We supply pool cleaners to a large pool-equipment manufacturer, which sells them under its own name and reopens our prices every year.
It wants an entry-level suction-side cleaner for small private pools, sold with its first section of hose.

1. Volume: 60,000 a year.
2. It runs only on the water that the pool's filter pump draws: 60 litres a minute, with at most 0.4 bar of suction at the head. No electricity, and no dirt stored on board.
3. It covers a floor of up to 9 x 5 m in a four-hour pump run, unattended, moving at about 6.5 m a minute.
4. It must not stay stuck at walls, or at drains and lights that stand up to 15 mm proud.
5. It takes in sand, leaves and seeds up to 5 mm. Hard round debris too big to pass must stay outside.
6. It rights itself after being thrown in or falling from a wall.
7. The hose is fixed: 1 m sections, 38 mm bore, 45 mm outside. Their cuffs twist through 54 degrees onto a 41 mm spigot with two opposed 5 mm pins, 10 mm from the cuff's end.
8. Owners haul it out by the hose. It must stand a 100 N pull.
9. It lives in chlorinated water and full sun.
10. Owners change the fast-wearing parts by hand, without tools.
11. Without hose it fits a carton of 480 x 400 x 310 mm inside, and weighs under 1.5 kg dry.
12. Works cost: 15 euros at most, tooling apart, and 2 % less each year. Labour at the line is where we lose money today.

The maker has a general plastics and metal works: machining, sheet metal, presses, injection and rubber moulding, welding and assembly. Outside suppliers cover castings, extrusions, springs, foam, hose, seals, fasteners and printed parts.

# The design

**What a litre a second can do**

Sixty litres a minute is 1 l/s, and at 0.4 bar that is 40 W. A water turbine at one third efficiency would still give 13 W, ample for driven wheels. But it brings a rotor, a gear train and bearings, all in grit, and 15 euros with line labour as the sore point does not leave room for them. A rigid flap that swings in the stream is cheaper, but its pivots wear in the same grit. I choose a soft tube with two lips that the water itself shuts and reopens. Each stop of the water column tugs the head forward.

The tube has a 26 mm bore (531 mm²) and narrows to an oval of 26 x 12 mm (245 mm²). The water runs at 1.9 m/s in the bore and 4.1 m/s between the lips, so the pressure there is about 0.065 bar lower, and this pulls them shut. To reopen them, suction must reach their outside. I therefore run an inner pipe inside an outer one and leave the gap between them open at the top. The tube is silicone.

With the lips shut, 0.4 bar on 531 mm² pulls with 21 N along the pipe. The pipe's slope shares this out. At 60 degrees to the floor, 18 N would lift and only 11 N drive. At 30 degrees the wall deflector described below would hang about 13 mm off the floor and catch on fittings. At 44 degrees I get 15 N each way, and the deflector clears the floor by some 70 mm. I estimate 18 N of hold-down from the flow under the sole, but it fades as the lips shut. That leaves 1.1 N of weight in water against 15 N. The tank must show whether the head stays down; if not, the sole must hold its suction longer or the pipe lie flatter.

**Floor, drains and walls**

At 6.5 m/min a 300 mm strip covers 2 m² a minute, so 45 m² takes 23 minutes without overlap. A random path can then cross the floor ten times in four hours. That sets the disc: teeth from a radius of about 150 mm, 361 mm wide over their tips. A rigid shoe with a skirt would bridge hollows and lose its suction. One TPU moulding, 3 mm thick and slit into twelve petals, bends instead. Its flat rim lies on the floor, and its middle rises 10 mm to let water run inward. Twelve upright fins at the front have undersides that climb to 19 mm, above the 15 mm fittings.

The foot is ASA with a separate TPU sole, so the wearing part is small. Eight gaps in the sole, 20 mm wide at the floor and 6 mm high, take sand and 5 mm seeds. Two windows in the foot take leaves that come over the disc. Their sills leave 10.4 mm, less than the 12 mm between the lips, so a hard ball that gets in also gets through.

The body turns 15 degrees each way on the foot, so that the hose can steer the head without twisting the disc off the floor. Its 61 mm spigot runs in an HDPE bush. With 15 N of lift, friction of 0.3 at 34 mm needs 0.15 N m, and 15 N of drive against the bush adds 0.14. One newton of side pull from the hose, 200 mm out, gives 0.2 N m, so it takes about 1.5 N; the tank must show that the hose gives it.

At a wall, a free ring 285 mm across touches first, 45 mm ahead of the disc, and should roll. A push at the rim, 142 mm out, also tips the hub: about 128 N mm for each newton, which its end faces carry at a 31 mm radius. With friction of 0.3 there, the wall too must give about 0.3 before the ring rolls, so this needs the tank, and a rubber tread on the rim if the wall gives less. The ring lies lower than its hub. A flat wheel at mid-hub would stand about 305 mm high in a 310 mm carton; this one stands 278 mm. It is impact-grade PP, because it takes the knocks.

**One open body**

Two closed shells would need a seam and screws, and would trap air. I use a single ASA moulding: a barrel carried in one folded wall that is open to both sides, with no second operation. ASA stands the sun, and solvent cement joins it, which I need for the pipes.

For righting, a foam float sits in the nose, about 175 mm above the floor, and a steel weight hangs at 65 mm, on the hose's side. The weight is 25 mm hexagon bar, 30 mm long: 15.9 cm³, or 127 g. Sawn bar with two tapped holes costs less than a turned slug, and its flats stop it turning as the screws go in. It is 316, since plain steel would rust.

**The cartridge and the hose end**

The lips, the chamber round them and the two pipes form a cartridge that slides into the barrel. A collar turns 33 degrees by hand, squeezes an O-ring from 3 to 2.5 mm and clicks. Turned back, it releases the whole cartridge, and the lips and inner pipe pull out through the chamber's mouth. The chamber and outer pipe are cemented, as is the swivel body on the pipe's end; threads would cost unscrewing tools and could work loose.

The hose must turn freely, or its twist steers the head. A PP connector turns in the swivel body on an HDPE washer. A U-shaped clip reaches over its flange, by about 1 mm at the least, and takes the pull. At full suction the washer could carry 0.04 x π x 24.7² = 77 N, and friction of 0.15 at 23 mm then needs 0.26 N m of twist from the hose. That is more than I like. A ball bearing would cut it, but it would add cost and collect grit. A smaller or slicker washer must bring it down before release.

A notched crown snaps onto the connector. It keeps the deflector on and gives one hand a grip while the other twists the cuff. The cuff is TPE, moulded straight onto the bought hose. The other bought parts are the O-ring, four stainless screws, a badge and a label. There are no cables.

**Building it**

Apart from the steel weight and the bought parts, every piece is moulded. The float is shut in its nose box by an ultrasonic weld. Box and weight go into the body with two screws each. The foot goes on the spigot, held by a split ring that two thumbs can spread. The disc slips over the foot's lip and the sole stretches on below it. The cartridge is put together, slid in and locked. Then come the centring ring, swivel body, washer and deflector, the connector with its crown, the clip, and last the hose.

**Against the brief**

1. 60,000 a year: the process suits it, as nearly all pieces come finished from the mould; mould cycles, cavities and line time are still to be worked out.
2. Pump water only, nothing stored: met. That the lips beat steadily at 60 l/min is to be tested.
3. Coverage and speed: to be tested.
4. Walls and 15 mm fittings: the shapes allow it; to be tested.
5. Debris: the 10.4 mm openings over the sills guard the 12 mm lips: met while the sole lies on the floor, but not shown when a fitting lifts it; a guard across the inlet is to be worked out. A 5 mm seed fits the 6 mm gaps but must first get past the disc's rim; sand, seeds and leaves are to be tested.
6. Righting: to be tested.
7. Hose: met, with a 41 mm spigot, 5 mm pins 10 mm from the cuff's end and a 54-degree twist.
8. 100 N pull: each pin bends at about 9 N/mm² (50 N at 2.1 mm), low for PP. The soft cuff, the swivel's clip and the foot's split ring are to be tested.
9. Chlorine and sun: the materials are chosen for them; their life is to be tested.
10. Changes by hand: met in layout for lips, disc, sole and foot bearing; hand forces to be tested.
11. Size: 426 x 361 x 278 mm, and the width holds at both ends of the body's turn: met. Mass: an estimated 1.26 kg with cuff and hose end: met.
12. Cost: not costed, so neither the 15 euros nor the yearly 2 % is shown; parts and line minutes must be priced before release. The lip drive, the one-piece body, the sawn weight and the snapped or cemented joints serve it.

Some weak spots stay open. In water the head weighs an estimated 1.1 N, acting some 55 mm ahead of the sole's front edge, so about 0.06 N m tips it forward until hose, disc and suction carry it; the weight's size and place must be settled in a tank. The chamber's baffle clears the barrel by about 0.4 mm, which leaves some 80 mm² through which clean water bypasses the sole; it needs a soft edge or a closer fit. And five of the seven holes in each petal lie where the floor shuts them, or nearly so; they must move in to a radius of about 100 mm, where the disc stands 5 mm clear.

design.py (build123d, millimetres) builds the pieces and their assembly, and ends with product, the parts list, where each made piece names the folder of its shop programs. Its other words: bodies: what moves as one, the first standing still; joins: how the copies of a body hold; joints: a tree, each at 0 in the pose drawn; stops: copies that meet at the end of a range; order: each copy with the way it comes from, and how far; show: about six seconds of the product at work; limbs: a latch, tab or flap that bends as part of its piece; yearly: how many are made in a year; spec: the ratings, loads, sizes and flows of such a product. Part 1 of 2:

FILE: design.py
"""Suction-side pool cleaner: a diaphragm in an inclined pipe pulses the water, and the head steps along on a toothed disc."""

import functools
import math

from build123d import *


# Stations ("_S") run along the pipe from where its axis crosses the foot's axis; "_U" runs square to it, toward the nose.
TILT, ELBOW_Z = 44, 39
WALL, PLAY = 2.5, 0.3
DRAFT, TAPER = 0.7, 0.07  # degrees; mm each way on a short bore

# Disc: a shallow cone in a flat rim that lies on the floor, slit into petals, with swept teeth behind and fins ahead
DISC_T, DISC_RIM_T, DISC_RISE = 3, 2, 10
DISC_FLAT_R, DISC_CONE_R, DISC_THIN_R = 76, 128, 155
PATTERN_X, PATTERN_OVAL = -3.5, 0.98  # the slots and holes lie a little aft of the foot, on a slight oval
SECTORS, TEETH = 12, 36
ROOT_R, NOTCH_R = 147, 3
TIP_R, TIP_TAPER = 3.7, 13
SWEPT_TEETH = [(182, 4, -2), (186, 14, 0), (187, 23, 0), (186, 32.5, 3), (183, 42, 8), (180, 52, 16),  # tip radius, bearing from the rear, heading
               (176, 61.5, 26), (176, 71, 31), (177, 80, 38), (176, 89.5, 50), (177, 100, 66), (175, 112, 92)]
FINS, FIN_FIRST, FIN_STEP = 6, 5.5, 10.1  # on each side; degrees
FIN_TOOTH_R, FIN_TOOTH_TIP = 168, 2
FIN_FROM, FIN_TO = 146, 194
FIN_H, FIN_T, FIN_BEAD, FIN_KNOB = 21, 2.6, 2.2, 1.9
SLOT_W, SLOT_EYE_D = 1.4, 7.6
SLOT_R, REAR_SLOT_R = 106, 122
HOLE_D = 6
HOLES = [(103, 0), (119, 0), (130, -5.4), (130, 5.4), (142, -10), (142, 0), (142, 10)]  # radius, degrees off the petal's middle
LAND_H, KERB_H, KERB_W = 1, 2.5, 3
LAND_Z = DISC_RISE + DISC_T + LAND_H
STUD_D, STUD_X, STUD_Y = 4.6, 67, 28

# Foot: an oblong neck that flares into two wings and a toe
NECK_L, NECK_W, NECK_R = 92, 77, 30
FOOT_TOP, FOOT_EDGE, FOOT_CORNER = 33, 0.8, 4
FLARE = [(0, FOOT_TOP), (0.6, 30), (3, 26.5), (8, 23.5), (15, 21.4), (23, 20), (32, 19)]  # spread, height
FOOT_PLAN = [(60, 5), (58, 16), (52, 25), (31, 33), (25, 51), (18, 65), (-8, 65), (-35, 59), (-39, 42), (-47, 27), (-50.5, 12)]
WINDOW = [(20, 12), (70, 32), (40, 60), (27.5, 43), (31.5, 31), (14, 16)]
SILL_Z = 20
WING_SLOT_X, WING_SLOT_Y = -8, 62
WING_SLOT_L, WING_SLOT_H = 44, 3.2

# The foot's grooved lip and the pad
LIP_IN, LIP_OUT, LIP_Z = 0.8, 4, 4
LIP_GROOVE, LIP_GROOVE_Z = 1.4, 6.8
PAD_OUT, PAD_FLANGE, PAD_GRIP = 10, 16, 0.5
PAD_GAPS, PAD_GAP_W, PAD_GAP_H = 8, 20, 6

# Yaw bearing: the body's spigot turns in a flanged bush, and a circlip under the foot's top keeps it there
SPIGOT_R, SPIGOT_Z, SPIGOT_GROOVE = 30.5, 24, 1.8
BUSH_R, BUSH_T, BUSH_PLAY, SEAT_W = 36.5, 1.2, 0.25, 18
FOOT_HOLE_R, UNDER_Z = SPIGOT_R + 2 * BUSH_PLAY + BUSH_T, FOOT_TOP + BUSH_T + 0.1
CIRCLIP_R, CIRCLIP_T, CIRCLIP_GAP, CIRCLIP_TAB = 34.8, 3, 6, 5
CIRCLIP_Z = FOOT_TOP - WALL - 0.2 - CIRCLIP_T
YAW, LUG_ARC, LUG_R, STOP_ARC, STOP_H = 15, 10, 42, 6, 4
INLET_R, INLET_FLAT, INLET_RAMP = 26.9, 25.8, 40

# Body: a barrel in one folded wall, whose corners are given as (s, u)
BARREL_R, BARREL_BORE, BARREL_TOP_S, ELBOW_R = 37.5, 34.2, 117, 36.5
RIB_T, RIB_BEND, RIB_EDGE = 3.2, 2.4, 0.8
KEEL = [(11, 6), (64, -51), (105, -73)]
SHIELD = [(113, -5), (68.5, 142)]
ZIGZAG = [(63, -12), (25.5, 60.5), (25.5, 18), (-34, 52)]
BRIM = [(-9, 9), (26, -28.5)]
WIDTH_FRONT_S, WIDTH_BACK_S = 125, -40  # the wall's half width, at two stations
WIDTH_U = [-85, -66, -45, -15, 10, 32, 52, 72, 92, 110, 125, 138, 150]
WIDTH_FRONT = [23, 29.5, 36, 43, 45, 46, 47, 47.5, 47, 44.5, 40.5, 34, 26]
WIDTH_BACK = [34, 38, 41, 39, 37, 29.5, 20.5, 16.5, 16, 17, 19, 22, 25]
FORK_U, FORK_HALF, FORK_S = 93, 24.1, 66
SCOOP_R, SCOOP_AT = 41.5, (130, 0, 96)
CRADLE_U, CRADLE_HALF, CRADLE_R, CRADLE_S = -42.7, 21.3, 6, 82
LEDGE_W, LEDGE_H = 2, 1.3
GUIDES, GUIDE_T, GUIDE_R, SEAT_S = 3, 2.4, 27.5, 97.5
FLOOD_WINDOW = [(61.3, -4), (62.3, 29), (44.3, 29)]
VENT_D, VENT_AT = 3, (94, 29)
LABEL_L, LABEL_W, LABEL_T, LABEL_AT = 29, 13, 0.9, 18

# Nose: flat facets on the side y > 0, under a crowned top
NOSE_SEAM_U, NOSE_STEP = 111, 1.6
DIRECTOR_H, DIRECTOR_W = 0.4, 0.6
NOSE_WALL, NOSE_ROUND = 2.6, 4
NOSE_TOP, NOSE_SLOPE, NOSE_CROWN_R = (88, 0, 131), 38, 48
NOSE_SIDES = [((101, 0), 0, 10, 6), ((101, 12), 42, 10, 5), ((80, 24), 90, 1, 0.6),  # point on the seam, bearing, lean above, lean below
              ((48, 15), 135, 5, 12), ((48, 0), 180, 25, 12)]
NOSE_FACETS = [((68, 17, 143), (-0.1, 0.9, 0.4)), ((67, 0, 150), (-0.35, 0, 0.94))]  # point, outward normal
NOSE_SCREW, NOSE_PILOT = (79.5, 98), 2.3
NOSE_BOSS_D, NOSE_BOSS_Y, NOSE_PAD_D, FLOAT_PLAY = 6, 11, 5.6, 0.3
BADGE_L, BADGE_FRONT, BADGE_BACK, BADGE_ROUND = 35, 37, 24, 8
BADGE_T, BADGE_SUNK, BEZEL_W = 1.6, 0.25, 2.4

# Ballast: it hangs on the hose's side, against the lift of the floating hose, and with the float it rights the head after a fall
BALLAST_AF, BALLAST_L, BALLAST_AT = 25, 30, (99, -59.8)
BALLAST_TAP, BALLAST_DRILL, BALLAST_SINK = 9.5, 12, 5
SHELL_BORE, SHELL_T, SHELL_ROUND, SHELL_GAP, SHELL_SEAM = 14.75, 2, 6.5, 0.1, 0.7
HEEL_W, HEEL_L, JAW_T, JAW_AT = 14, 14, 1.4, 4.5

# Diaphragm
DIA_FROM, DIA_TO = -2, 128
DIA_BORE, DIA_WALL = 13, 2
DIA_RIBS, DIA_RIB_T, DIA_FIN_R = 5, 2, 18.6
WAIST = [(18, 13), (26, 12.7), (42, 10.4), (60, 7.5), (76, 6), (86, 6.6), (96, 10.2), (103, 12.6), (108, 13)]  # station, half gap
MOUTH_R, MOUTH_S, MOUTH_NECK_R = 22, 2.5, 17.5
RIDGE_R, RIDGES = 20.2, (5.5, 9.5, 13.5)
SOCKET_R, SOCKET_STOP_R, SOCKET_BEAD, STRETCH = 17.5, 18.6, 0.15, 0.2
RING_R, RING_S, RING_L, RING_GRIP = 18.9, 119.5, 4, 0.1

# Cassette: inner pipe, chamber, the outer pipe's bell and a rubber ring
INNER_R, INNER_S, INNER_L, INNER_BEAD = 15, 111, 100, 0.7
THROAT_R, SNOUT_R, CHAMBER_R, CHAMBER_TOP_S = 19.3, 21.5, 27, 118
CHAMBER_HEAD_R, CHAMBER_FLANGE_R = 27.8, 33.7
BAFFLE_R, BAFFLE_S, BAFFLE_T = 33.1, 33, 2
BELL_R, BELL_S, BELL_BORE = 25, 105, 22.2
CEMENT = 0.05  # the gap in a solvent-welded socket
CLAMP_BORE, CLAMP_CORD, CLAMP_GAP = 62, 3, 2.5

# Outer pipe and collar
PIPE_R, PIPE_TOP_S, PIPE_BORE = 20, 198, 17.2
PIPE_END_R, PIPE_STEP_S, PIPE_STEP_L = 19.3, 178, 4
COLLAR_R, COLLAR_S, COLLAR_TOP_S = 41.5, 117.5, 139
SCALLOPS, SCALLOP_R, SCALLOP, COLLAR_TURN = 12, 7, [(38, 124.5), (31, 138)], 14
COLLAR_BORE, LAND_R, LOBE_CORE_H = 31.8, 34.85, 15
COLLAR_FOOT_S, SHANK_R = SEAT_S + WALL + CLAMP_GAP, BARREL_BORE - PLAY

# The collar's bayonet: two lugs turn into slots in the barrel's sides, behind the shield, and two sprung pips click in after them
BAYONET_TURN, BAYONET_RAMP = 33, 1
BAYONET_R, BAYONET_S, BAYONET_H, BAYONET_X = 36.1, 104.5, 4, (4.6, 14.6)
ENTRY_FROM, ENTRY_ARC, ENTRY_PAD_R = 96, 21, 38.6
PIP_R, PIP_TURN, PIP_GRIP = 2, 117, 0.5
PIP_TONGUE_W, PIP_SLIT, SLOT_END_U = 5.5, 1.4, 17.4

# Swivel
SWIVEL_S, SWIVEL_STEP_S, SWIVEL_R, SHOULDER_R, SWIVEL_TURN = 187, 199, 30.2, 32.2, 5
GRIPS, GRIP_W, GRIP_S, GRIP_R, GRIP_DISH = 8, 11, 189, (24.2, 27), 8
NOTCH_W, NOTCH_TOP_S = 8, 206.5
CENTRING_T, CENTRING_H, CENTRING_TABS, TAB_W, DOG_H = 2, 9, 4, 5, 1.6
WASHER_T, WASHER_R, WASHER_BORE = 2, 24.7, 21
SWIVEL_FLOOR_S = PIPE_TOP_S + CENTRING_T + WALL
JOURNAL_R, SLEEVE_R = 24.9, 27.3  # the swivel turns on the connector's foot and the crown's sleeve
FLANGE_R, FLANGE_S = 27.1, 213.6  # the flange between them runs clear of the drafted bore
GATE_FLAT = 0.5
CLIP_R, CLIP_T, CLIP_BARB, CLIP_BARB_X = 33.2, 4, 0.7, 15
CLIP_S, CLIP_Y = FLANGE_S + 0.4, JOURNAL_R + 0.4
CROWN_R, CROWN_BORE, CROWN_TOP_S = 32, JOURNAL_R + 0.1, 254.5
CROWN_NOTCHES, CROWN_NOTCH_W, CROWN_TURN = 12, 2.2, 14
CROWN_FOOT_S, TONGUE_W, KEY_T, KEY_L = 226, 13, 2.2, 8
BARB_S, BARB_W, BARB_L, BARB_R = 229, 6, 3, 26.1
STUB_R, STUB_TOP_S, STUB_BEAD, STUB_BEAD_S = 20.5, 280, 0.3, 275
PIN_D, PIN_S, PIN_TURN = 5, 265.5, 53

# Deflector: a rim and three arched bands that touch the hub
HUB_S, HUB_TOP_S, HUB_R = 224, 244, 35.5
RIM_OUT, RIM_IN, RIM_T = (140.5, 195.5), (133.5, 189), 4.4
BAND_ARC_R, BAND_BEAD, BAND_WEB, BAND_DEEP = 200, 5, 3.2, (20, 11)
DOME_R, BRIDGE_R = 127, 116
BUTT_R, BUTT_W, BUTT_FLARE = 130, 15, 10
GUSSET_TURN, DEFLECTOR_TURN = 20, -18

# Hose
CUFF_S, CUFF_TOP_S = 255.5, 295
CUFF_R, CUFF_BELL_R = 23.3, 26
LOCK_TURN, LOCK_DETENT, LOCK_RIMS = 54, 0.35, [(4.2, 0.7), (2.6, 1.4)]  # width and height of the two rims round each slot
DIMPLES, DIMPLE_STEP = 3, 40  # on each side; degrees
HOSE_R, HOSE_ROOT_R, HOSE_BORE = 22.5, 20.2, 19
HOSE_S, HOSE_PITCH, HOSE_RIBS = 283, 4.4, 34

ON_FLOOR = (Align.CENTER, Align.CENTER, Align.MIN)
COS, SIN = math.cos(math.radians(TILT)), math.sin(math.radians(TILT))
GROUND = Plane(origin=(-ELBOW_Z * SIN, 0, -ELBOW_Z * COS), x_dir=(COS, 0, -SIN), z_dir=(SIN, 0, COS))  # the floor, in the body's coordinates


def polar(r, degrees):
    return Vector(r * math.cos(math.radians(degrees)), r * math.sin(math.radians(degrees)))


def lean(depth, degrees=DRAFT):
    return depth * math.tan(math.radians(degrees))


def turned(points, rounds=(), axis=Axis.Z):
    """A solid of revolution through (radius, height) points; rounds are (point's index, radius)."""
    with BuildPart(mode=Mode.PRIVATE) as p:
        with BuildSketch(Plane.XZ) as section:
            with BuildLine():
                Polyline(*points, close=True)
            make_face()
            for k, radius in rounds:
                fillet(section.vertices().sort_by_distance(points[k])[0], radius)
        revolve(axis=axis)
    return p.part


def oblong(spread, z):
    """The foot's neck outline, spread outward, at height z."""
    with BuildSketch(Plane.XY.offset(z), mode=Mode.PRIVATE) as s:
        RectangleRounded(NECK_L + 2 * spread, NECK_W + 2 * spread, NECK_R + spread)
    return s.sketch.face()


def oblong_solid(rows, ruled=True):
    with BuildPart(mode=Mode.PRIVATE) as p:
        loft([oblong(*row) for row in rows], ruled=ruled)
    return p.part


def both_sides(points):
    return points + [(x, -y) for x, y in reversed(points) if y]


def sector(r0, r1, start, arc, z0, z1, taper=0):
    """A piece of a ring about Z, from the bearing start through arc degrees."""
    with BuildPart(mode=Mode.PRIVATE) as p:
        with BuildSketch(Plane.XY.offset(z0)):
            with BuildLine():
                outer, inner = [CenterArc((0, 0), r, start, arc) for r in (r1, r0)]
                Line(outer @ 0, inner @ 0)
                Line(outer @ 1, inner @ 1)
            make_face()
        extrude(amount=z1 - z0, dir=(0, 0, 1), taper=taper)
    return p.part


# ---------------------------------------------------------------- disc, foot and pad

def disc_underside(r):
    return DISC_RISE * min(1, max(0, (DISC_CONE_R - r) / (DISC_CONE_R - DISC_FLAT_R)))


def on_disc(r, bearing):
    at = polar(r, bearing)
    return Vector(PATTERN_X + at.X * PATTERN_OVAL, at.Y)


def fin_bearings():
    return [side * (FIN_FIRST + k * FIN_STEP) for side in (1, -1) for k in range(FINS)]


def disc_outline():
    pitch = 360 / TEETH
    with BuildSketch(mode=Mode.PRIVATE) as s:
        with BuildLine():
            gullets = [on_disc(ROOT_R + (6 if k % 3 == 0 else 0), 180 - k * pitch) for k in range(TEETH // 2 + 1)]
            for k, (r, bearing, heading) in enumerate(SWEPT_TEETH):
                tip, way = polar(r, 180 - bearing), 180 - heading
                ends = [tip + polar(TIP_R, way + side * (90 - TIP_TAPER)) for side in (1, -1)]
                ThreePointArc(ends[0], tip + polar(TIP_R, way), ends[1])
                for side, end, gullet in zip((1, -1), ends, gullets[k:]):
                    TangentArc(end, gullet, tangent=polar(1, way + side * (180 - TIP_TAPER)))
            for k, bearing in enumerate(reversed(fin_bearings()[:FINS]), len(SWEPT_TEETH)):
                ends = [polar(FIN_TOOTH_R, bearing) + polar(FIN_TOOTH_TIP, bearing + side * 90) for side in (1, -1)]
                Polyline(gullets[k], *ends, gullets[k + 1])
            mirror(about=Plane.XZ)
        make_face()
        notches = [Vector(gullet.X, side * gullet.Y) for k, gullet in enumerate(gullets) if k % 3 for side in (1, -1)]
        fillet([v for v in s.vertices() if any((Vector(v) - n).length < 0.01 for n in notches)], NOTCH_R)
        for k in range(SECTORS):
            bearing, eye = k * 360 / SECTORS, REAR_SLOT_R if 2 * k == SECTORS else SLOT_R
            way = on_disc(ROOT_R, bearing) - on_disc(eye, bearing)
            with Locations(Location(on_disc(eye, bearing), math.degrees(math.atan2(way.Y, way.X)))):
                Circle(SLOT_EYE_D / 2, mode=Mode.SUBTRACT)
                Rectangle(way.length + 9, SLOT_W, align=(Align.MIN, Align.CENTER), mode=Mode.SUBTRACT)
        with Locations(*[on_disc(r, (k + 0.5) * 360 / SECTORS + off) for k in range(SECTORS) for r, off in HOLES]):
            Circle(HOLE_D / 2, mode=Mode.SUBTRACT)
        add(oblong(LIP_OUT + PLAY, 0), mode=Mode.SUBTRACT)
    return s.sketch


def fin_profile():
    """Root, back, bead and lower edge of a fin."""
    start, heel = (FIN_FROM, disc_underside(FIN_FROM) + DISC_T - 0.4), (FIN_TOOTH_R - 1, 0.6)
    bead = [(FIN_TO - 0.6, FIN_H + FIN_BEAD - 0.1), (FIN_TO + FIN_BEAD, FIN_H + 0.2), (FIN_TO + 1.8, FIN_H - 1.5)]
    with BuildLine(mode=Mode.PRIVATE):
        return [Polyline(heel, (FIN_FROM, 0.6), start), SagittaArc(start, bead[0], -1.2), ThreePointArc(*bead), SagittaArc(bead[2], heel, 3.4)]


def fin():
    """An upright fin on the +x bearing: it lifts the disc's front over drains and lights."""
    edges = [edge for curve in fin_profile() for edge in curve.edges()]
    with BuildPart(mode=Mode.PRIVATE) as p:
        with BuildSketch(Plane.XZ):
            make_face(edges)
        extrude(amount=FIN_T, both=True)
        with BuildSketch(Plane.YZ):
            Trapezoid(FIN_T + 0.4, FIN_H + 4, 90 - 1, align=(Align.CENTER, Align.MIN))
        extrude(amount=FIN_TO + 5, mode=Mode.INTERSECT)
        with Locations((FIN_TO, 0, FIN_H)):
            Sphere(FIN_KNOB, rotation=(90, 0, 0))
    return p.part


@functools.cache
def make_disc():
    under = [(0, DISC_RISE), (DISC_FLAT_R, DISC_RISE), (DISC_CONE_R, 0), (FIN_TO + 5, 0)]
    with BuildPart() as p:
        extrude(disc_outline(), amount=LAND_Z + 5, dir=(0, 0, 1))
        add(turned(under + [(FIN_TO + 5, DISC_RIM_T - 0.4), (DISC_THIN_R, DISC_T)] + [(r, z + DISC_T) for r, z in reversed(under[:-1])]), mode=Mode.INTERSECT)
        with BuildSketch(Plane.XY.offset(LAND_Z - 2 * LAND_H)):
            with BuildLine():
                Spline((66, 0), (60, 31), (44, 56), (21, 73), tangents=((0, 1), (-1, 0.55)))
                Spline((21, 73), (-8, 74), (-36, 70))
                Line((-36, 70), (-49, 60))
                Spline((-49, 60), (-55, 33), (-57, 0), tangents=((-0.35, -1), (0, -1)))
                mirror(about=Plane.XZ)
            make_face()
            add(oblong(LIP_OUT + PLAY, 0), mode=Mode.SUBTRACT)
        extrude(amount=2 * LAND_H)
        # kerbs along the tips of the foot's wings
        with BuildSketch(Plane.XY.offset(LAND_Z)):
            with BuildLine():
                FilletPolyline((17, 67.3), (-8.5, 67.3), (-36, 62), (-45, 55), radius=6)
            trace(line_width=KERB_W)
            mirror(about=Plane.XZ)
        extrude(amount=KERB_H)
        with Locations(*[Rot(0, 0, bearing) for bearing in fin_bearings()]):
            add(fin())
        # four studs round the centre opening: the disc is gated on their ends, and they keep its middle off the pad's gaps
        with BuildSketch(Plane.XY.offset(DISC_RISE)):
            with GridLocations(2 * STUD_X, 2 * STUD_Y, 2, 2):
                Circle(STUD_D / 2)
        extrude(amount=-DISC_RISE, taper=2)
    return p.part


def foot_plan(inset, z):
    with BuildSketch(Plane.XY.offset(z), mode=Mode.PRIVATE) as s:
        with BuildLine():
            Polyline(*both_sides(FOOT_PLAN), close=True)
        make_face()
        fillet(s.vertices(), FOOT_CORNER)
        if inset:
            offset(amount=-inset)
    return s.sketch.face()


@functools.cache
def foot_bell(inset):
    """The foot's flared skin, or what lies inset below it."""
    slopes = [math.atan2(a[1] - b[1], b[0] - a[0]) for a, b in zip([FLARE[0], *FLARE], [*FLARE[1:], FLARE[-1]])]
    rows = [(spread - inset * math.sin(t), z - inset * math.cos(t)) for (spread, z), t in zip(FLARE, slopes)]
    with BuildPart(mode=Mode.PRIVATE) as p:
        add(oblong_solid(rows, ruled=False))
        extrude(oblong(*rows[-1]), amount=-12)
        extrude(foot_plan(inset, LAND_Z - bool(inset)), amount=FOOT_TOP - LAND_Z + 2, dir=(0, 0, 1), taper=1, mode=Mode.INTERSECT)
        if inset:
            split(bisect_by=Plane.XY.offset(FOOT_TOP - inset), keep=Keep.BOTTOM)
        else:
            skirt = [f for f in p.faces() if abs(f.normal_at().Z) < 0.05]
            fillet([e for f in skirt for e in f.edges() if e.bounding_box().min.Z > LAND_Z + 1], FOOT_EDGE)
    return p.part


def pad_gaps():
    """The ways in for water and dirt from under the disc, through the pad and the foot's lip."""
    with BuildPart(mode=Mode.PRIVATE) as p:
        with BuildSketch(Plane.YZ.offset(NECK_W / 2 - 8)):
            Trapezoid(PAD_GAP_W, PAD_GAP_H, 63, align=(Align.CENTER, Align.MIN))
        extrude(amount=35)
    return [Rot(0, 0, k * 360 / PAD_GAPS) * p.part for k in range(PAD_GAPS)]


def windows():
    """Two inlets between the wings and the toe, for leaves and seeds that come over the disc. Their sills stop what would choke the diaphragm."""
    with BuildPart(mode=Mode.PRIVATE) as p:
        with BuildSketch(Plane.XY.offset(LAND_Z - 1)):
            Polygon(*WINDOW, align=None)
        extrude(amount=FOOT_TOP - WALL - LAND_Z + 0.9, dir=(0, 0, 1), taper=-1)
        mirror(about=Plane.XZ)
    return p.part


def wing_slots():
    with BuildPart(mode=Mode.PRIVATE) as p:
        with BuildSketch(Plane.XY.offset(LAND_Z - 0.5)):
            with Locations((WING_SLOT_X, WING_SLOT_Y), (WING_SLOT_X, -WING_SLOT_Y)):
                Rectangle(WING_SLOT_L, 12)
        extrude(amount=WING_SLOT_H + 0.5, taper=2)
    return p.part


@functools.cache
def make_foot():
    bore = oblong_solid([(LIP_IN, LIP_Z), (LIP_IN - lean(26), FOOT_TOP - 3)])
    with BuildPart() as lip:
        add(oblong_solid([(LIP_OUT - LIP_GROOVE - PAD_GRIP, LIP_Z), (LIP_OUT - 0.05, LIP_GROOVE_Z - 0.6), (LIP_OUT, LIP_GROOVE_Z)]))
        add(oblong_solid([(LIP_OUT - LIP_GROOVE, LIP_GROOVE_Z), (LIP_OUT - LIP_GROOVE, DISC_RISE)]))
        add(oblong_solid([(LIP_OUT, DISC_RISE), (LIP_OUT + lean(20), FOOT_TOP - 3)]))
        add(bore, mode=Mode.SUBTRACT)
    with BuildPart() as p:
        add(foot_bell(0))
        add(foot_bell(WALL), mode=Mode.SUBTRACT)
        add(lip.part & foot_bell(WALL / 2))
        add(windows(), mode=Mode.SUBTRACT)
        add(lip.part.split(Plane.XY.offset(LAND_Z + 0.5), Keep.BOTTOM))
        add(oblong_solid([(LIP_OUT - 0.1, LAND_Z), (LIP_OUT - 0.4, SILL_Z)]) - bore)
        add(wing_slots(), mode=Mode.SUBTRACT)
        add(pad_gaps(), mode=Mode.SUBTRACT)
        # the bush's hole, and under it room for the circlip to spread
        room, under = CIRCLIP_R + SPIGOT_GROOVE + 0.4, FOOT_TOP - WALL + 0.02
        add(turned([(0, SPIGOT_Z), (room + 0.2, SPIGOT_Z), (room, under), (FOOT_HOLE_R, under), (FOOT_HOLE_R, FOOT_TOP - 0.4), (FOOT_HOLE_R + 0.5, FOOT_TOP + 0.1), (0, FOOT_TOP + 0.1)]), mode=Mode.SUBTRACT)
        # two stops for the body's lug
        for side in (1, -1):
            add(sector(BUSH_R + 0.8, LUG_R, 180 + side * (YAW + (LUG_ARC + STOP_ARC) / 2) - STOP_ARC / 2, STOP_ARC, FOOT_TOP - 0.5, FOOT_TOP + STOP_H, 1))
    return p.part


def make_foot_bush():
    """The yaw bearing's wearing part: the spigot turns in its sleeve, and the head stands on its flange."""
    bore, top, foot = SPIGOT_R + BUSH_PLAY, FOOT_TOP + BUSH_T, FOOT_TOP - WALL + 0.1
    with BuildPart() as p:
        add(turned([(bore, foot), (bore + BUSH_T - 0.3, foot), (bore + BUSH_T, foot + 0.5), (bore + BUSH_T, FOOT_TOP), (BUSH_R, FOOT_TOP), (BUSH_R, top), (bore + 0.4, top), (bore, top - 0.5)]))
    return p.part


def make_foot_circlip():
    """Pushed up over the spigot's cone into its groove; two thumbs on the tabs spread it to take the foot off."""
    bore, top = SPIGOT_R - SPIGOT_GROOVE + 0.05, CIRCLIP_Z + CIRCLIP_T
    with BuildPart() as p:
        add(turned([(bore, CIRCLIP_Z), (CIRCLIP_R, CIRCLIP_Z), (CIRCLIP_R, top), (bore + 0.5, top), (bore, top - 0.7)]))
        with Locations((-SPIGOT_R, 0, CIRCLIP_Z)):
            Box(CIRCLIP_R, CIRCLIP_GAP, 3 * CIRCLIP_T, mode=Mode.SUBTRACT)
        with BuildSketch(Plane.XY.offset(CIRCLIP_Z)):
            with Locations(*[(2.1 - CIRCLIP_R, side * (CIRCLIP_GAP / 2 + 1.6)) for side in (1, -1)]):
                RectangleRounded(3.2, 2.4, 0.6)
        extrude(amount=-CIRCLIP_TAB, taper=1.5)
    return p.part


@functools.cache
def make_foot_pad():
    """The wearing sole. Its rib is stretched into the groove of the foot's lip, and its flange holds the disc up against the wings."""
    top, rib, bore = DISC_RISE, LIP_GROOVE_Z + 0.2, LIP_OUT - LIP_GROOVE - PAD_GRIP
    with BuildPart() as p:
        add(oblong_solid([(PAD_OUT - 1.5, 0), (PAD_OUT - 0.2, 2.8), (PAD_OUT, top - 3), (PAD_FLANGE, top - 2), (PAD_FLANGE, top)]))
        add(oblong_solid([(LIP_OUT + 0.3, 0), (LIP_OUT + 0.15, rib)]), mode=Mode.SUBTRACT)
        add(oblong_solid([(bore + 0.05, rib), (bore, top - 0.4), (bore + 0.4, top)]), mode=Mode.SUBTRACT)
        add(pad_gaps(), mode=Mode.SUBTRACT)
    return p.part


# ---------------------------------------------------------------- body

@functools.cache
def rib_line():
    """The middle line of the body's one folded wall: keel, shield, zigzag and brim."""
    with BuildLine(mode=Mode.PRIVATE) as line:
        ThreePointArc(*KEEL)
        ThreePointArc(KEEL[-1], *SHIELD)
        Polyline(SHIELD[-1], *ZIGZAG)
        ThreePointArc(ZIGZAG[-1], *BRIM)
        Line(BRIM[-1], KEEL[0])
    with BuildSketch(mode=Mode.PRIVATE) as s:
        make_face(line.edges())
        fillet([s.vertices().sort_by_distance(corner)[0] for corner in (KEEL[-1], SHIELD[-1], *ZIGZAG)], RIB_BEND)
    chord = (Vector(BRIM[-1]) + Vector(KEEL[0])) / 2
    return s.sketch.face(), Wire([e for e in s.edges() if (e.center() - chord).length > 0.1])


def wing(half):
    """All that the folded wall encloses, to half a width each side."""
    with BuildPart(mode=Mode.PRIVATE) as p:
        extrude(Plane.XZ * rib_line()[0], amount=half, both=True)
    return p.part


@functools.cache
def ribs():
    with BuildPart(mode=Mode.PRIVATE) as envelope:
        for s, widths in ((WIDTH_FRONT_S, WIDTH_FRONT), (WIDTH_BACK_S, WIDTH_BACK)):
            with BuildSketch(Plane.YZ.offset(s)):
                with BuildLine():
                    edge = Spline(*zip(widths, WIDTH_U))
                    Polyline(edge @ 1, (-1, WIDTH_U[-1]), (-1, WIDTH_U[0]), edge @ 0)
                make_face()
        loft(ruled=True)
    reach = max(WIDTH_FRONT) + 2
    with BuildPart(mode=Mode.PRIVATE) as p:
        loft([Plane.XZ.offset(-y) * Face(rib_line()[1].offset_2d(RIB_T / 2 - lean(y))) for y in (0, reach)], ruled=True)
        add(envelope.part, mode=Mode.INTERSECT)
        fillet(max((f for f in p.faces() if f.bounding_box().min.Y > 10), key=lambda f: f.area).edges(), RIB_EDGE)
        mirror(about=Plane.XZ)
    return p.part


def capsule(elbow_r, *wall):
    """A round elbow, and a wall through (station, radius) points."""
    with BuildPart(mode=Mode.PRIVATE) as p:
        with BuildSketch(Plane.XY):
            with BuildLine():
                RadiusArc((-elbow_r, 0), (0, elbow_r), elbow_r)
                Polyline((0, elbow_r), *wall, (wall[-1][0], 0), (-elbow_r, 0))
            make_face()
        revolve(axis=Axis.X)
    return p.part


def scoop(radius):
    with BuildPart(mode=Mode.PRIVATE) as p:
        with Locations(SCOOP_AT):
            Sphere(radius)
    return p.part


def fork_gap(floor_u, half, from_s, corner, grow=0):
    """The gap of a fork, open away from the barrel and drafted along the pipe."""
    way = math.copysign(1, floor_u)
    with BuildPart(mode=Mode.PRIVATE) as p:
        for s in (from_s - 45, BARREL_TOP_S + 45):
            more = grow + lean(s - from_s, 0.55)
            with BuildSketch(Plane.YZ.offset(s)):
                with Locations((0, floor_u + way * 40)):
                    RectangleRounded(2 * (half + more), 80 + 2 * more, corner + grow)
        loft(ruled=True)
    return p.part


def cradle_gap(grow=0):
    """The ballast's fork. A ledge is left along its floor, on whose end the weight shells' heels stop."""
    with BuildPart(mode=Mode.PRIVATE) as p:
        add(fork_gap(CRADLE_U, CRADLE_HALF, CRADLE_S, CRADLE_R, grow))
        with BuildSketch(Plane.YZ.offset(BALLAST_AT[0] - HEEL_W / 2 - 0.1 - grow)):
            with Locations((0, CRADLE_U)):
                Rectangle(LEDGE_W - 2 * grow, 2 * (LEDGE_H - grow))
        extrude(amount=-60, taper=-0.55, mode=Mode.SUBTRACT)
    return p.part


def label_plane():
    a, b = (Vector(s, 0, u) for s, u in (ZIGZAG[3], ZIGZAG[2]))
    way = (b - a).normalized()
    out = Vector(-way.Z, 0, way.X)
    return Plane(origin=a + way * LABEL_AT + out * RIB_T / 2, x_dir=(0, 1, 0), z_dir=out)


def inlet_ramp():
    """The inlet's two flats are narrowest on this plane, where the mould's slides meet."""
    middle, ramp = (SPIGOT_Z + UNDER_Z + WALL) / 2, polar(1, INLET_RAMP)
    return Plane(GROUND * Plane(origin=(0, 0, middle), x_dir=(ramp.X, 0, ramp.Y), z_dir=(-ramp.Y, 0, ramp.X)).location)


def inlet():
    with BuildPart(mode=Mode.PRIVATE) as p:
        with Locations(GROUND.offset(SPIGOT_Z - 1)):
            Cylinder(INLET_R, UNDER_Z + WALL - SPIGOT_Z + 1.3, align=ON_FLOOR)
        with BuildSketch(inlet_ramp() * Plane.YZ.location):
            Polygon(*[(side * (INLET_FLAT + lean(abs(h), 5)), side * h) for side in (1, -1) for h in (-40, 0, 40)], align=None)
        extrude(amount=50, both=True, mode=Mode.INTERSECT)
    return p.part


def barrel_bore(grow=0):
    r = BARREL_BORE + grow  # at the bayonet
    seat = r - lean(BAYONET_S - SEAT_S, 0.55)
    return capsule(seat - lean(SEAT_S, 0.6), (SEAT_S, seat), (BARREL_TOP_S - 1.2, r + lean(BARREL_TOP_S - BAYONET_S, 0.55)), (BARREL_TOP_S, r + 0.9), (BARREL_TOP_S + 5, r + 1))


def snout_room(grow=0):
    """Where the cassette's mouth passes the inlet's front edge."""
    return Rot(0, 90, 0) * turned([(0, 8), (MOUTH_R + 0.6 + grow, 8), (MOUTH_R + 0.3 + grow, 30), (0, 30)])


def bayonet_entry(grow=0):
    """The channel in the barrel's mouth that lets a lug in, about Z along the pipe."""
    turn = math.degrees(grow / BAYONET_R)
    return sector(SHANK_R - 2, BAYONET_R + 0.2 + grow, ENTRY_FROM - turn, ENTRY_ARC + 2 * turn, BAYONET_S - 0.9 - grow, BARREL_TOP_S + 1, -0.55)


def side_opening(corners, radius):
    """A drafted opening through the barrel's wall on the side y > 0, by its (s, u) corners."""
    with BuildPart(mode=Mode.PRIVATE) as p:
        with BuildSketch(Plane.XZ.offset(-8)):
            Polygon(*corners, align=None)
            fillet(vertices(), radius)
        extrude(amount=BARREL_R - 6.5, dir=(0, 1, 0), taper=-0.55)
    return p.part


def bayonet_slot():
    """A ramp draws the lug down onto the compression ring, and the slot's end stops it."""
    low, seat, stop = BAYONET_S - 0.5, BAYONET_S + BAYONET_H - lean(25, 0.55), -BAYONET_X[1] + 0.1
    return side_opening([(low, stop), (seat, stop), (seat, 0.5 - BAYONET_X[0]), (seat + BAYONET_RAMP, -polar(BAYONET_R, ENTRY_FROM).X), (seat + BAYONET_RAMP, SLOT_END_U), (low, SLOT_END_U)], 0.3)


@functools.cache
def make_body():
    with BuildPart() as barrel:
        add(capsule(ELBOW_R, (SEAT_S, BARREL_R), (BARREL_TOP_S, BARREL_R)))
        with BuildSketch(Plane(origin=GROUND.origin, x_dir=(0, 1, 0), z_dir=GROUND.x_dir)):
            Polygon((0, UNDER_Z), (-50, UNDER_Z + lean(50, 0.55)), (-50, -20), (50, -20), (50, UNDER_Z + lean(50, 0.55)), align=None)
        extrude(amount=90, both=True, mode=Mode.SUBTRACT)
    with BuildPart() as guide:  # the ends of three ribs in the bore are the cassette's seat
        for s in (-ELBOW_R, SEAT_S):
            more = lean(SEAT_S - s, 0.55)
            with BuildSketch(Plane.YZ.offset(s)):
                with Locations((0, GUIDE_R - more)):
                    Rectangle(GUIDE_T + 2 * more, 12, align=(Align.CENTER, Align.MIN))
        loft(ruled=True)
    with BuildPart() as bore:
        add(barrel_bore())
        split(bisect_by=GROUND.offset(UNDER_Z + WALL))
        with Locations(*[Rot(k * 360 / GUIDES, 0, 0) for k in range(GUIDES)]):
            add(guide.part, mode=Mode.SUBTRACT)
    with BuildPart() as entry_pad:  # the barrel's rim keeps its wall over each entry channel
        with BuildSketch(Plane.XZ):
            Polygon((SHIELD[0][0] - 1, 0.5), (BARREL_TOP_S, 0.5), (BARREL_TOP_S, SLOT_END_U + 3), (SHIELD[0][0] - 1, SLOT_END_U + 3), align=None)
        extrude(amount=ENTRY_PAD_R + 1, dir=(0, 1, 0))
        Cylinder(ENTRY_PAD_R, 3 * BARREL_TOP_S, rotation=(0, 90, 0), mode=Mode.INTERSECT)
    with BuildPart() as p:
        add(ribs())
        add(wing(WALL / 2))
        add(barrel.part)
        # the forks for the nose and the ballast, and the scoop under the nose
        for floor_u, half, corner in ((FORK_U, FORK_HALF, 0.5), (CRADLE_U, CRADLE_HALF, CRADLE_R)):
            way = math.copysign(1, floor_u)
            with BuildPart(mode=Mode.PRIVATE) as cheek:
                with BuildSketch(Plane.YZ):
                    edge, side = floor_u - way * (WALL + 0.4), half + WALL + 0.2
                    Polygon((0, edge), (side, edge + way * lean(side)), (side, edge + way * 70), (-side, edge + way * 70), (-side, edge + way * lean(side)), align=None)
                    fillet(vertices().group_by(lambda v: round(abs(v.Y), 3))[1], corner + 1)
                extrude(amount=BARREL_TOP_S + 5)
            add(cheek.part & wing(half + 5))
        add(scoop(SCOOP_R + WALL) & wing(FORK_HALF + 2))
        add(scoop(SCOOP_R), mode=Mode.SUBTRACT)
        add(fork_gap(FORK_U, FORK_HALF, FORK_S, 0.5), mode=Mode.SUBTRACT)
        add(cradle_gap(), mode=Mode.SUBTRACT)
        with BuildSketch(Plane.XZ):
            with Locations(NOSE_SCREW):
                Circle(3.3 / 2)
            with Locations(BALLAST_AT):
                Circle(4.5 / 2)
        extrude(amount=FORK_HALF + 4, both=True, mode=Mode.SUBTRACT)
        # the grooved spigot, two flat seats that keep the head from rocking on its drafted underside, and the lug that limits its turn
        groove = SPIGOT_R - SPIGOT_GROOVE
        with Locations(GROUND):
            add(turned([(0, SPIGOT_Z), (groove + 0.1, SPIGOT_Z), (SPIGOT_R, CIRCLIP_Z - 0.8), (SPIGOT_R, CIRCLIP_Z - 0.1), (groove, CIRCLIP_Z - 0.1), (groove, CIRCLIP_Z + CIRCLIP_T + 0.1),
                        (SPIGOT_R, CIRCLIP_Z + CIRCLIP_T + 0.1), (SPIGOT_R, UNDER_Z + 1.5), (0, UNDER_Z + 1.5)]))
            add(sector(groove, LUG_R, 180 - LUG_ARC / 2, LUG_ARC, UNDER_Z + 0.2, FOOT_TOP + STOP_H + 0.5))
        with BuildSketch(GROUND.offset(UNDER_Z)):
            Circle(BUSH_R - 0.4)
            Rectangle(SEAT_W, 2 * BUSH_R, mode=Mode.INTERSECT)
        extrude(amount=1)
        with Locations(Rot(0, 0, 0), Rot(180, 0, 0)):
            add(entry_pad.part)
        add(bore.part, mode=Mode.SUBTRACT)
        add(inlet(), mode=Mode.SUBTRACT)
        add(snout_room(), mode=Mode.SUBTRACT)
        with Locations(Rot(0, 0, 0), Rot(180, 0, 0)):
            add(Rot(0, 90, 0) * bayonet_entry(), mode=Mode.SUBTRACT)
            add(bayonet_slot(), mode=Mode.SUBTRACT)
        # the barrel floods through a window in each side, and its air leaves by two vents under the cassette's flange
        with BuildPart(mode=Mode.PRIVATE) as openings:
            add(side_opening(FLOOD_WINDOW, 1.2))
            with BuildSketch(Plane.XZ.offset(-8)):
                with Locations(VENT_AT):
                    Circle(VENT_D / 2)
            extrude(amount=BARREL_R / 2, dir=(0, 1, 0), taper=-0.55)
            mirror(about=Plane.XZ)
        add(openings.part, mode=Mode.SUBTRACT)
    return p.part


# ---------------------------------------------------------------- nose and ballast

def badge_plane():
    slope = math.radians(NOSE_SLOPE)
    return Plane(origin=NOSE_TOP, x_dir=(0, 1, 0), z_dir=(math.cos(slope), 0, math.sin(slope)))


def nose_crown(inset):
    top = badge_plane()
    with BuildPart(mode=Mode.PRIVATE) as p:
        with Locations(Plane(origin=top.origin - top.z_dir * NOSE_CROWN_R, x_dir=-top.z_dir, z_dir=top.y_dir)):
            Cylinder(NOSE_CROWN_R - inset, 140)
    return p.part


@functools.cache
def nose(way, inset):
    """The nose above (1) or below (-1) its seam, solid, inset from its skin."""
    facets = NOSE_FACETS[:] if way > 0 else [((80, 0, FORK_U), (0, 0, -1))]
    for (s, y), bearing, above, below in NOSE_SIDES:
        facets.append(((s, y, NOSE_SEAM_U), (*tuple(polar(1, bearing))[:2], lean(1, above if way > 0 else -below))))
    with BuildPart(mode=Mode.PRIVATE) as p:
        with Locations((80, 0, NOSE_SEAM_U + way * 40)):
            Box(100, 100, 80)
        for (s, y, u), (ns, ny, nu) in facets:
            for side in (1, -1) if y else (1,):
                split(bisect_by=Plane(origin=(s, side * y, u), z_dir=(ns, side * ny, nu)).offset(-inset), keep=Keep.BOTTOM)
        if way > 0:
            add(nose_crown(inset), mode=Mode.INTERSECT)
        if not inset:
            fillet([e for e in p.edges() if min(abs(e.center().Z - u) for u in (NOSE_SEAM_U, FORK_U)) > 0.01], NOSE_ROUND)
        if not inset and way < 0:
            fillet(p.edges().group_by(Axis.Z)[0], NOSE_ROUND / 2)
    return p.part


def seam_outline(inset):
    with BuildSketch(Plane.XY.offset(NOSE_SEAM_U), mode=Mode.PRIVATE) as s:
        add(Pos(0, 0, -NOSE_SEAM_U) * nose(-1, NOSE_WALL).faces().sort_by(Axis.Z)[-1])
        if inset < NOSE_WALL:
            offset(amount=NOSE_WALL - inset)
    return s.sketch.face()


def director():
    """The ridge on the base's tongue that the ultrasonic weld melts into the cap."""
    middle, foot = 0.75 * NOSE_WALL + 0.05, NOSE_STEP - 0.01
    with BuildPart(mode=Mode.PRIVATE) as p:
        for side, mode in ((1, Mode.ADD), (-1, Mode.SUBTRACT)):
            loft([Pos(0, 0, foot) * seam_outline(middle - side * DIRECTOR_W / 2), Pos(0, 0, NOSE_STEP + DIRECTOR_H) * seam_outline(middle - side * 0.03)], ruled=True, mode=mode)
    return p.part


def badge_shape(grow):
    with BuildPart(mode=Mode.PRIVATE) as p:
        with BuildSketch(badge_plane().offset(-8)):
            Polygon(*both_sides([(-BADGE_L / 2 - grow, BADGE_FRONT / 2 + grow), (BADGE_L / 2 + grow, BADGE_BACK / 2 + grow)])[::-1], align=None, rotation=90)
            fillet(vertices(), BADGE_ROUND + grow)
        extrude(amount=12)
        add(nose_crown(BADGE_SUNK), mode=Mode.SUBTRACT)
    return p.part


@functools.cache
def make_nose_cap():
    with BuildPart() as p:
        add(nose(1, 0))
        add(nose(1, NOSE_WALL), mode=Mode.SUBTRACT)
        extrude(seam_outline(NOSE_WALL / 2), amount=NOSE_STEP + 0.1, dir=(0, 0, 1), mode=Mode.SUBTRACT)
        add(badge_shape(0.3), mode=Mode.SUBTRACT)
    return p.part


@functools.cache
def make_nose_base():
    s, u = NOSE_SCREW
    with BuildPart() as p:
        add(nose(-1, 0))
        extrude(seam_outline(NOSE_WALL / 2 + 0.1), amount=NOSE_STEP, dir=(0, 0, 1))
        add(nose(-1, NOSE_WALL), mode=Mode.SUBTRACT)
        extrude(seam_outline(NOSE_WALL), amount=2 * NOSE_STEP, dir=(0, 0, 1), mode=Mode.SUBTRACT)
        add(director())
        for side in (1, -1):
            with BuildPart(mode=Mode.PRIVATE) as boss:
                with BuildSketch(Plane.XZ.offset(side * NOSE_BOSS_Y)):
                    with BuildLine():
                        r, foot = NOSE_BOSS_D / 2, FORK_U + 1
                        Polyline((s - r, u), (s - r - 0.15, foot), (s + r + 0.15, foot), (s + r, u))
                        ThreePointArc((s + r, u), (s, u + r), (s - r, u))
                    make_face()
                extrude(amount=side * (FORK_HALF - NOSE_WALL / 2 - NOSE_BOSS_Y))
                split(bisect_by=Plane(origin=(s, -side * (NOSE_BOSS_Y + 0.05), FORK_U), z_dir=(0, -side, -0.02)))
            add(boss.part)
            # a pad that the fork's cheek is screwed down on, and the pilot hole
            face = FORK_HALF + lean(s - NOSE_PAD_D / 2 - FORK_S, 0.55)
            with BuildSketch(Plane.XZ.offset(side * face)):
                with Locations(NOSE_SCREW):
                    Circle(NOSE_PAD_D / 2)
            extrude(amount=-side * NOSE_WALL / 2)
            with BuildSketch(Plane.XZ.offset(side * (NOSE_BOSS_Y + 1.8))):
                with Locations(NOSE_SCREW):
                    Circle(NOSE_PILOT / 2 - 0.05)
            extrude(amount=FORK_HALF, dir=(0, -side, 0), taper=-0.55, mode=Mode.SUBTRACT)
    return p.part


@functools.cache
def make_float():
    with BuildPart() as p:
        add(nose(1, NOSE_WALL + FLOAT_PLAY))
        extrude(p.faces().sort_by(Axis.Z)[0], amount=NOSE_SEAM_U - NOSE_SCREW[1] - NOSE_BOSS_D / 2)
        draft([f for f in p.faces() if abs(f.normal_at().Z) < 0.001], Plane.XY.offset(NOSE_SEAM_U), -25)
    return p.part


def make_badge():
    with BuildPart() as p:
        add(badge_shape(0))
        add(nose_crown(BADGE_SUNK - BADGE_T), mode=Mode.INTERSECT)
        chamfer(max(p.faces().filter_by(GeomType.CYLINDER), key=lambda f: (f.area > 300, f.center().X)).edges(), 0.7)
        add(badge_shape(-BEZEL_W) - nose_crown(BADGE_SUNK - BADGE_T + 0.5), mode=Mode.SUBTRACT)
    return p.part


def make_label():
    with BuildPart() as p:
        with BuildSketch(Plane.XY.offset(-1)):
            Ellipse(LABEL_L / 2, LABEL_W / 2)
        extrude(amount=1 + LABEL_T)
        with BuildSketch(Plane.XZ):
            Polygon((0, 0), (-LABEL_L, -lean(LABEL_L)), (-LABEL_L, -2), (LABEL_L, -2), (LABEL_L, -lean(LABEL_L)), align=None)
        extrude(amount=LABEL_W, both=True, mode=Mode.SUBTRACT)
    return p.part


@functools.cache
def make_weight_shell():
    """Four jaws hold the ballast's flats, and the heel lies on the fork's floor, so that nothing turns with the screws."""
    bore, rim, top, end = SHELL_BORE, SHELL_BORE + SHELL_T, CRADLE_HALF, BALLAST_L / 2
    pad = top + lean(BALLAST_AT[0] - 4.5 - CRADLE_S, 0.55)  # the screw clamps cheek, pad and boss solid onto the ballast
    with BuildPart() as p:
        add(turned([(bore, SHELL_GAP), (rim - SHELL_SEAM, SHELL_GAP), (rim - SHELL_SEAM - 0.02, SHELL_GAP + SHELL_SEAM), (rim - 0.1, SHELL_GAP + SHELL_SEAM), (rim - 0.3, top), (4.8, top), (4.5, pad), (2.25, pad), (2.35, end),
                    (4.5, end), (4.7, top - SHELL_T), (bore - 0.25, top - SHELL_T)], [(4, SHELL_ROUND), (11, SHELL_ROUND - SHELL_T - 0.4), (10, 0.6)]))
        with BuildSketch(Plane.XY.offset(SHELL_GAP + SHELL_SEAM)):
            Rectangle(HEEL_W, rim + 0.1, align=(Align.CENTER, Align.MAX))
            Circle(bore + 0.6, mode=Mode.SUBTRACT)
        extrude(amount=HEEL_L - 1, taper=0.55)
        with BuildPart(mode=Mode.PRIVATE) as jaws:
            with BuildSketch(Plane.XY.offset(top - 1)):
                with GridLocations(2 * JAW_AT, BALLAST_AF + 0.2 + 4, 2, 2):
                    Rectangle(JAW_T + 0.3, 4)
            extrude(amount=2 - top + SHELL_GAP, taper=0.55)
            add(turned([(0, 0), (bore + 0.5, 0), (bore + 0.3, top - 1), (0, top - 1)], [(2, SHELL_ROUND - 1)]), mode=Mode.INTERSECT)
        add(jaws.part)
    return p.part


def make_ballast():
    with BuildPart() as p:
        with BuildSketch():
            RegularPolygon(BALLAST_AF / 2, 6, major_radius=False)
        extrude(amount=BALLAST_L / 2, both=True)
        for side in (0, 180):
            with Locations(Rot(side, 0, 0) * Pos(0, 0, BALLAST_L / 2)):
                add(turned([(0, 0), (BALLAST_SINK / 2, 0), (2, 2 - BALLAST_SINK / 2), (2, -BALLAST_TAP), (1.65, -BALLAST_TAP), (1.65, -BALLAST_DRILL), (0, -BALLAST_DRILL - 1)]), mode=Mode.SUBTRACT)
    return p.part


# ---------------------------------------------------------------- cassette

def waist(grow):
    with BuildPart(mode=Mode.PRIVATE) as p:
        for s, gap in WAIST:
            with BuildSketch(Plane.XY.offset(s)):
                Ellipse(DIA_BORE + grow + 0.02, gap + grow)
        loft()
    return p.part


@functools.cache
def make_diaphragm():
    """The lips lie across Y. They shut when the water is fast, and the suction round them opens them again."""
    first, last, grip = WAIST[0][0], WAIST[-1][0], INNER_R - STRETCH
    barbs = [q for s in RIDGES for q in ((MOUTH_NECK_R, s - 1.4), (RIDGE_R, s - 0.8), (RIDGE_R, s + 0.5), (MOUTH_NECK_R, s + 1.8))]
    with BuildPart() as p:
        add(waist(DIA_WALL))
        with BuildSketch(Plane.XZ):  # a fin along each fold
            Polygon(*[(y, s) for s, y in both_sides([(30, DIA_BORE), (52, DIA_FIN_R), (92, DIA_FIN_R), (last + 1, SOCKET_R - 1)])], align=None)
        extrude(amount=1.5, both=True)
        with BuildPart(mode=Mode.PRIVATE) as ribbing:  # ribs that keep the outlet open
            with Locations((0, 0, 80)):
                with GridLocations(4.6, 0, DIA_RIBS, 1):
                    Box(DIA_RIB_T, 2 * SOCKET_R, last - 79, align=ON_FLOOR)
            add(turned([(0, 80), (8, 80), (14.5, 87), (SOCKET_R - 0.6, last + 1), (0, last + 1)]), mode=Mode.INTERSECT)
        add(ribbing.part)
        add(waist(0), mode=Mode.SUBTRACT)
        add(turned([(0, last), (SOCKET_R, last), (SOCKET_R, DIA_TO), (0, DIA_TO)]), mode=Mode.SUBTRACT)
        add(turned([(DIA_BORE + 0.3, first), (DIA_BORE + 0.3, DIA_FROM), (MOUTH_R, DIA_FROM), (MOUTH_R, MOUTH_S), (MOUTH_NECK_R, MOUTH_S), *barbs,
                    (DIA_BORE + DIA_WALL + 0.4, first)], [(1, 3), (2, 2.5)]))
        add(turned([(DIA_BORE + 0.3, last), (SOCKET_R - 0.3, last), (SOCKET_R, last + 1), (SOCKET_R, RING_S - 3), (SOCKET_STOP_R, RING_S - 1.5), (SOCKET_STOP_R, RING_S),
                    (SOCKET_R, RING_S), (SOCKET_R, RING_S + RING_L), (SOCKET_R + SOCKET_BEAD, RING_S + RING_L + 0.4), (SOCKET_R + SOCKET_BEAD, RING_S + RING_L + 1), (SOCKET_R - 0.9, DIA_TO),
                    (grip + 0.6, DIA_TO), (grip, DIA_TO - 1.5), (grip, INNER_S + 4.3), (grip + INNER_BEAD, INNER_S + 4), (grip + INNER_BEAD, INNER_S + 2.2),
                    (grip - 0.3, INNER_S), (DIA_BORE + 0.3, INNER_S)]))
    return p.part


def make_retaining_ring():
    """Slid on last, down the socket's cone. It squeezes the rubber by a tenth, above the pipe's bead, which then cannot pull out."""
    with BuildPart() as p:
        add(turned([(SOCKET_R - RING_GRIP, RING_S), (RING_R, RING_S), (RING_R - 0.1, RING_S + RING_L), (SOCKET_R - RING_GRIP + 0.04, RING_S + RING_L)], [(0, 0.5), (3, 0.5), (2, 0.4)]))
    return p.part


def make_inner_pipe():
    top, flare = INNER_S + INNER_L, lean(INNER_L / 2, 0.55)
    with BuildPart() as p:
        add(turned([(DIA_BORE + flare, INNER_S), (INNER_R - 0.3, INNER_S), (INNER_R + INNER_BEAD, INNER_S + 2.2), (INNER_R + INNER_BEAD, INNER_S + 4), (INNER_R, INNER_S + 4.3),
                    (INNER_R, top - 1), (INNER_R - 0.5, top), (DIA_BORE + flare, top), (DIA_BORE, INNER_S + INNER_L / 2)]))
    return p.part

@functools.cache
def make_chamber():
    """The baffle shuts the barrel below its windows, and its notches run on the guide ribs, which keep the cassette from turning."""
    top, flange, socket = CHAMBER_TOP_S, SEAT_S + WALL, BELL_R + CEMENT
    with BuildPart() as baffle:
        add(turned([(SNOUT_R + 0.8, BAFFLE_S), (BAFFLE_R - 0.6, BAFFLE_S), (BAFFLE_R, BAFFLE_S + 0.8), (BAFFLE_R, BAFFLE_S + BAFFLE_T), (SNOUT_R + 0.8, BAFFLE_S + BAFFLE_T + 0.3)]))
        more = lean(SEAT_S - BAFFLE_S, 0.55) + PLAY
        with BuildSketch(Plane.XY.offset(BAFFLE_S)):
            with PolarLocations(GUIDE_R - more, GUIDES, 180):
                Rectangle(10, GUIDE_T + 2 * more, align=(Align.MIN, Align.CENTER))
        extrude(amount=2 * BAFFLE_T, mode=Mode.SUBTRACT)
    with BuildPart() as p:
        add(turned([(THROAT_R + 0.5, MOUTH_S), (SNOUT_R, MOUTH_S), (SNOUT_R + 0.3, 24), (CHAMBER_R - 0.5, 48), (CHAMBER_R, SEAT_S), (CHAMBER_FLANGE_R - 0.4, SEAT_S),
                    (CHAMBER_FLANGE_R, SEAT_S + 0.4), (CHAMBER_FLANGE_R, flange), (CHAMBER_HEAD_R, flange), (CHAMBER_HEAD_R - 0.2, top), (socket + 0.6, top),
                    (socket + TAPER, top - 0.7), (socket - TAPER, BELL_S - 0.5), (CHAMBER_R - 2.3, BELL_S - 1),
                    (CHAMBER_R - 2.9, 48.6), (THROAT_R + 0.1, 24.6), (THROAT_R - 0.1, MOUTH_S + 0.8)], [(2, 10), (3, 10), (14, 8), (15, 12), (4, 0.4), (8, 0.8)]))
        add(baffle.part)
    return p.part


def dog_notches():
    """Two notches in the outer pipe's end take the centring ring's dogs."""
    with BuildPart(mode=Mode.PRIVATE) as p:
        with Locations((0, 0, PIPE_TOP_S - DOG_H - PLAY)):
            with PolarLocations(PIPE_BORE + 1, 2, 90):
                Box(3, TAB_W + PLAY, 2 * DOG_H, align=ON_FLOOR)
    return p.part


@functools.cache
def make_outer_pipe():
    top, dome = CHAMBER_TOP_S, BELL_R - 0.6
    with BuildPart() as p:
        add(turned([(BELL_BORE, BELL_S), (BELL_R - 0.5, BELL_S), (BELL_R - TAPER, BELL_S + 0.6), (BELL_R + TAPER, top - 0.05), (CHAMBER_HEAD_R, top + 0.2), (CHAMBER_HEAD_R, top + WALL), (dome, top + WALL + 0.3),
                    (dome, 128.5), (PIPE_R, 134), (PIPE_R, PIPE_STEP_S), (PIPE_END_R + TAPER, PIPE_STEP_S + PIPE_STEP_L), (PIPE_END_R + TAPER, SWIVEL_S), (PIPE_END_R - TAPER, PIPE_TOP_S - 0.4),
                    (PIPE_END_R - 0.4, PIPE_TOP_S), (PIPE_BORE, PIPE_TOP_S), (PIPE_BORE + 0.65, 133), (BELL_BORE - 0.25, 127.8)], [(6, 0.8), (7, 3), (8, 1.5), (15, 3), (16, 1.5)]))
        add(dog_notches(), mode=Mode.SUBTRACT)
    return p.part


def scallops():
    (r0, s0), (r1, s1), radius = *SCALLOP, SCALLOP_R
    way = Vector(r1 - r0, 0, s1 - s0).normalized()
    with BuildPart(mode=Mode.PRIVATE) as cutter:
        with BuildSketch(Plane(origin=Vector(r0, 0, s0) + Vector(way.Z, 0, -way.X) * SCALLOP_R, x_dir=way, z_dir=(0, 1, 0))):
            with BuildLine():
                RadiusArc((-radius, 0), (0, radius), radius)
                Polyline((0, radius), (26, radius), (26, 0), (-radius, 0))
            make_face()
        revolve(axis=Axis(Vector(r0, 0, s0) + Vector(way.Z, 0, -way.X) * SCALLOP_R, way))
    return [Rot(0, 0, COLLAR_TURN + k * 360 / SCALLOPS) * cutter.part for k in range(SCALLOPS)]


def lobe_cores(grow=0):
    """Each lobe of the collar is hollow from below."""
    with BuildPart(mode=Mode.PRIVATE) as p:
        for s, deep, wide in ((COLLAR_S, 3.5, 7), (COLLAR_S + LOBE_CORE_H + grow, 1.6, 4.4)):
            with BuildSketch(Plane.XY.offset(s)):
                with Locations((LAND_R + 0.35 + lean(s - COLLAR_S) - grow, 0)):
                    Rectangle(deep + 2 * grow, wide + 2 * grow, align=(Align.MIN, Align.CENTER))
        loft(ruled=True)
    return [Rot(0, 0, COLLAR_TURN + (k + 0.5) * 360 / SCALLOPS) * p.part for k in range(SCALLOPS)]


def bayonet_lug(z0, z1, grow=0, degrees=0):
    more = grow + lean(z1 - z0, degrees)
    with BuildPart(mode=Mode.PRIVATE) as p:
        with BuildSketch(Plane.XZ):
            Polygon((BAYONET_X[0] - grow, z0), (BAYONET_X[1] + grow, z0), (BAYONET_X[1] + more, z1), (BAYONET_X[0] - more, z1), align=None)
        extrude(amount=BAYONET_R + 1, dir=(0, 1, 0))
        add(turned([(COLLAR_BORE + 1, z0), (BAYONET_R + grow, z0), (BAYONET_R + more, z1), (COLLAR_BORE + 1, z1)]), mode=Mode.INTERSECT)
    return p.part


def pip_slits():
    """Two slits free the tongue that carries a pip; it ends short of the compression ring."""
    middle = polar(SHANK_R - 1, PIP_TURN).X
    with BuildPart(mode=Mode.PRIVATE) as p:
        with BuildSketch(Plane.XZ):
            with Locations((middle, COLLAR_FOOT_S - 1)):
                Rectangle(PIP_TONGUE_W + 2 * PIP_SLIT, COLLAR_S - COLLAR_FOOT_S + 1, align=(Align.CENTER, Align.MIN))
            with Locations((middle, COLLAR_FOOT_S + 1.2)):
                Rectangle(PIP_TONGUE_W, COLLAR_S, align=(Align.CENTER, Align.MIN), mode=Mode.SUBTRACT)
        extrude(amount=BAYONET_R, dir=(0, 1, 0))
    return p.part


@functools.cache
def make_collar():
    hole, top, roof = PIPE_R + 0.4, COLLAR_TOP_S, COLLAR_S + 6.8
    with BuildPart() as p:
        add(turned([(COLLAR_BORE, COLLAR_FOOT_S), (SHANK_R - 0.45, COLLAR_FOOT_S), (SHANK_R - 0.15, COLLAR_FOOT_S + 0.5), (SHANK_R, COLLAR_S), (LAND_R, COLLAR_S), (LAND_R + 0.2, roof),
                    (COLLAR_R - 2.5, COLLAR_S + 3), (COLLAR_R - 2.3, COLLAR_S), (COLLAR_R, COLLAR_S), (COLLAR_R - 0.4, 125), (COLLAR_R - 4, 135.5), (26, top), (hole, top),
                    (hole + 0.05, top - WALL), (26, top - WALL - 0.2), (COLLAR_BORE - 0.35, 133.5)], [(9, 12), (10, 4), (11, 8), (12, 0.8), (15, 3)]))
        add(scallops(), mode=Mode.SUBTRACT)
        add(lobe_cores(), mode=Mode.SUBTRACT)
        with PolarLocations(0, 2):
            add(bayonet_lug(BAYONET_S, BAYONET_S + BAYONET_H))
            add(bayonet_lug(COLLAR_S, roof + 0.3, 0.05, DRAFT))  # the skirt's hollow stays clear of the lug below it
            add(pip_slits(), mode=Mode.SUBTRACT)
            with Locations(polar(BARREL_BORE + PIP_GRIP - PIP_R, PIP_TURN) + Vector(0, 0, BAYONET_S + PIP_R - 0.3)):
                Sphere(PIP_R, arc_size3=180, rotation=(0, 0, PIP_TURN - 90), align=None)
    return p.part
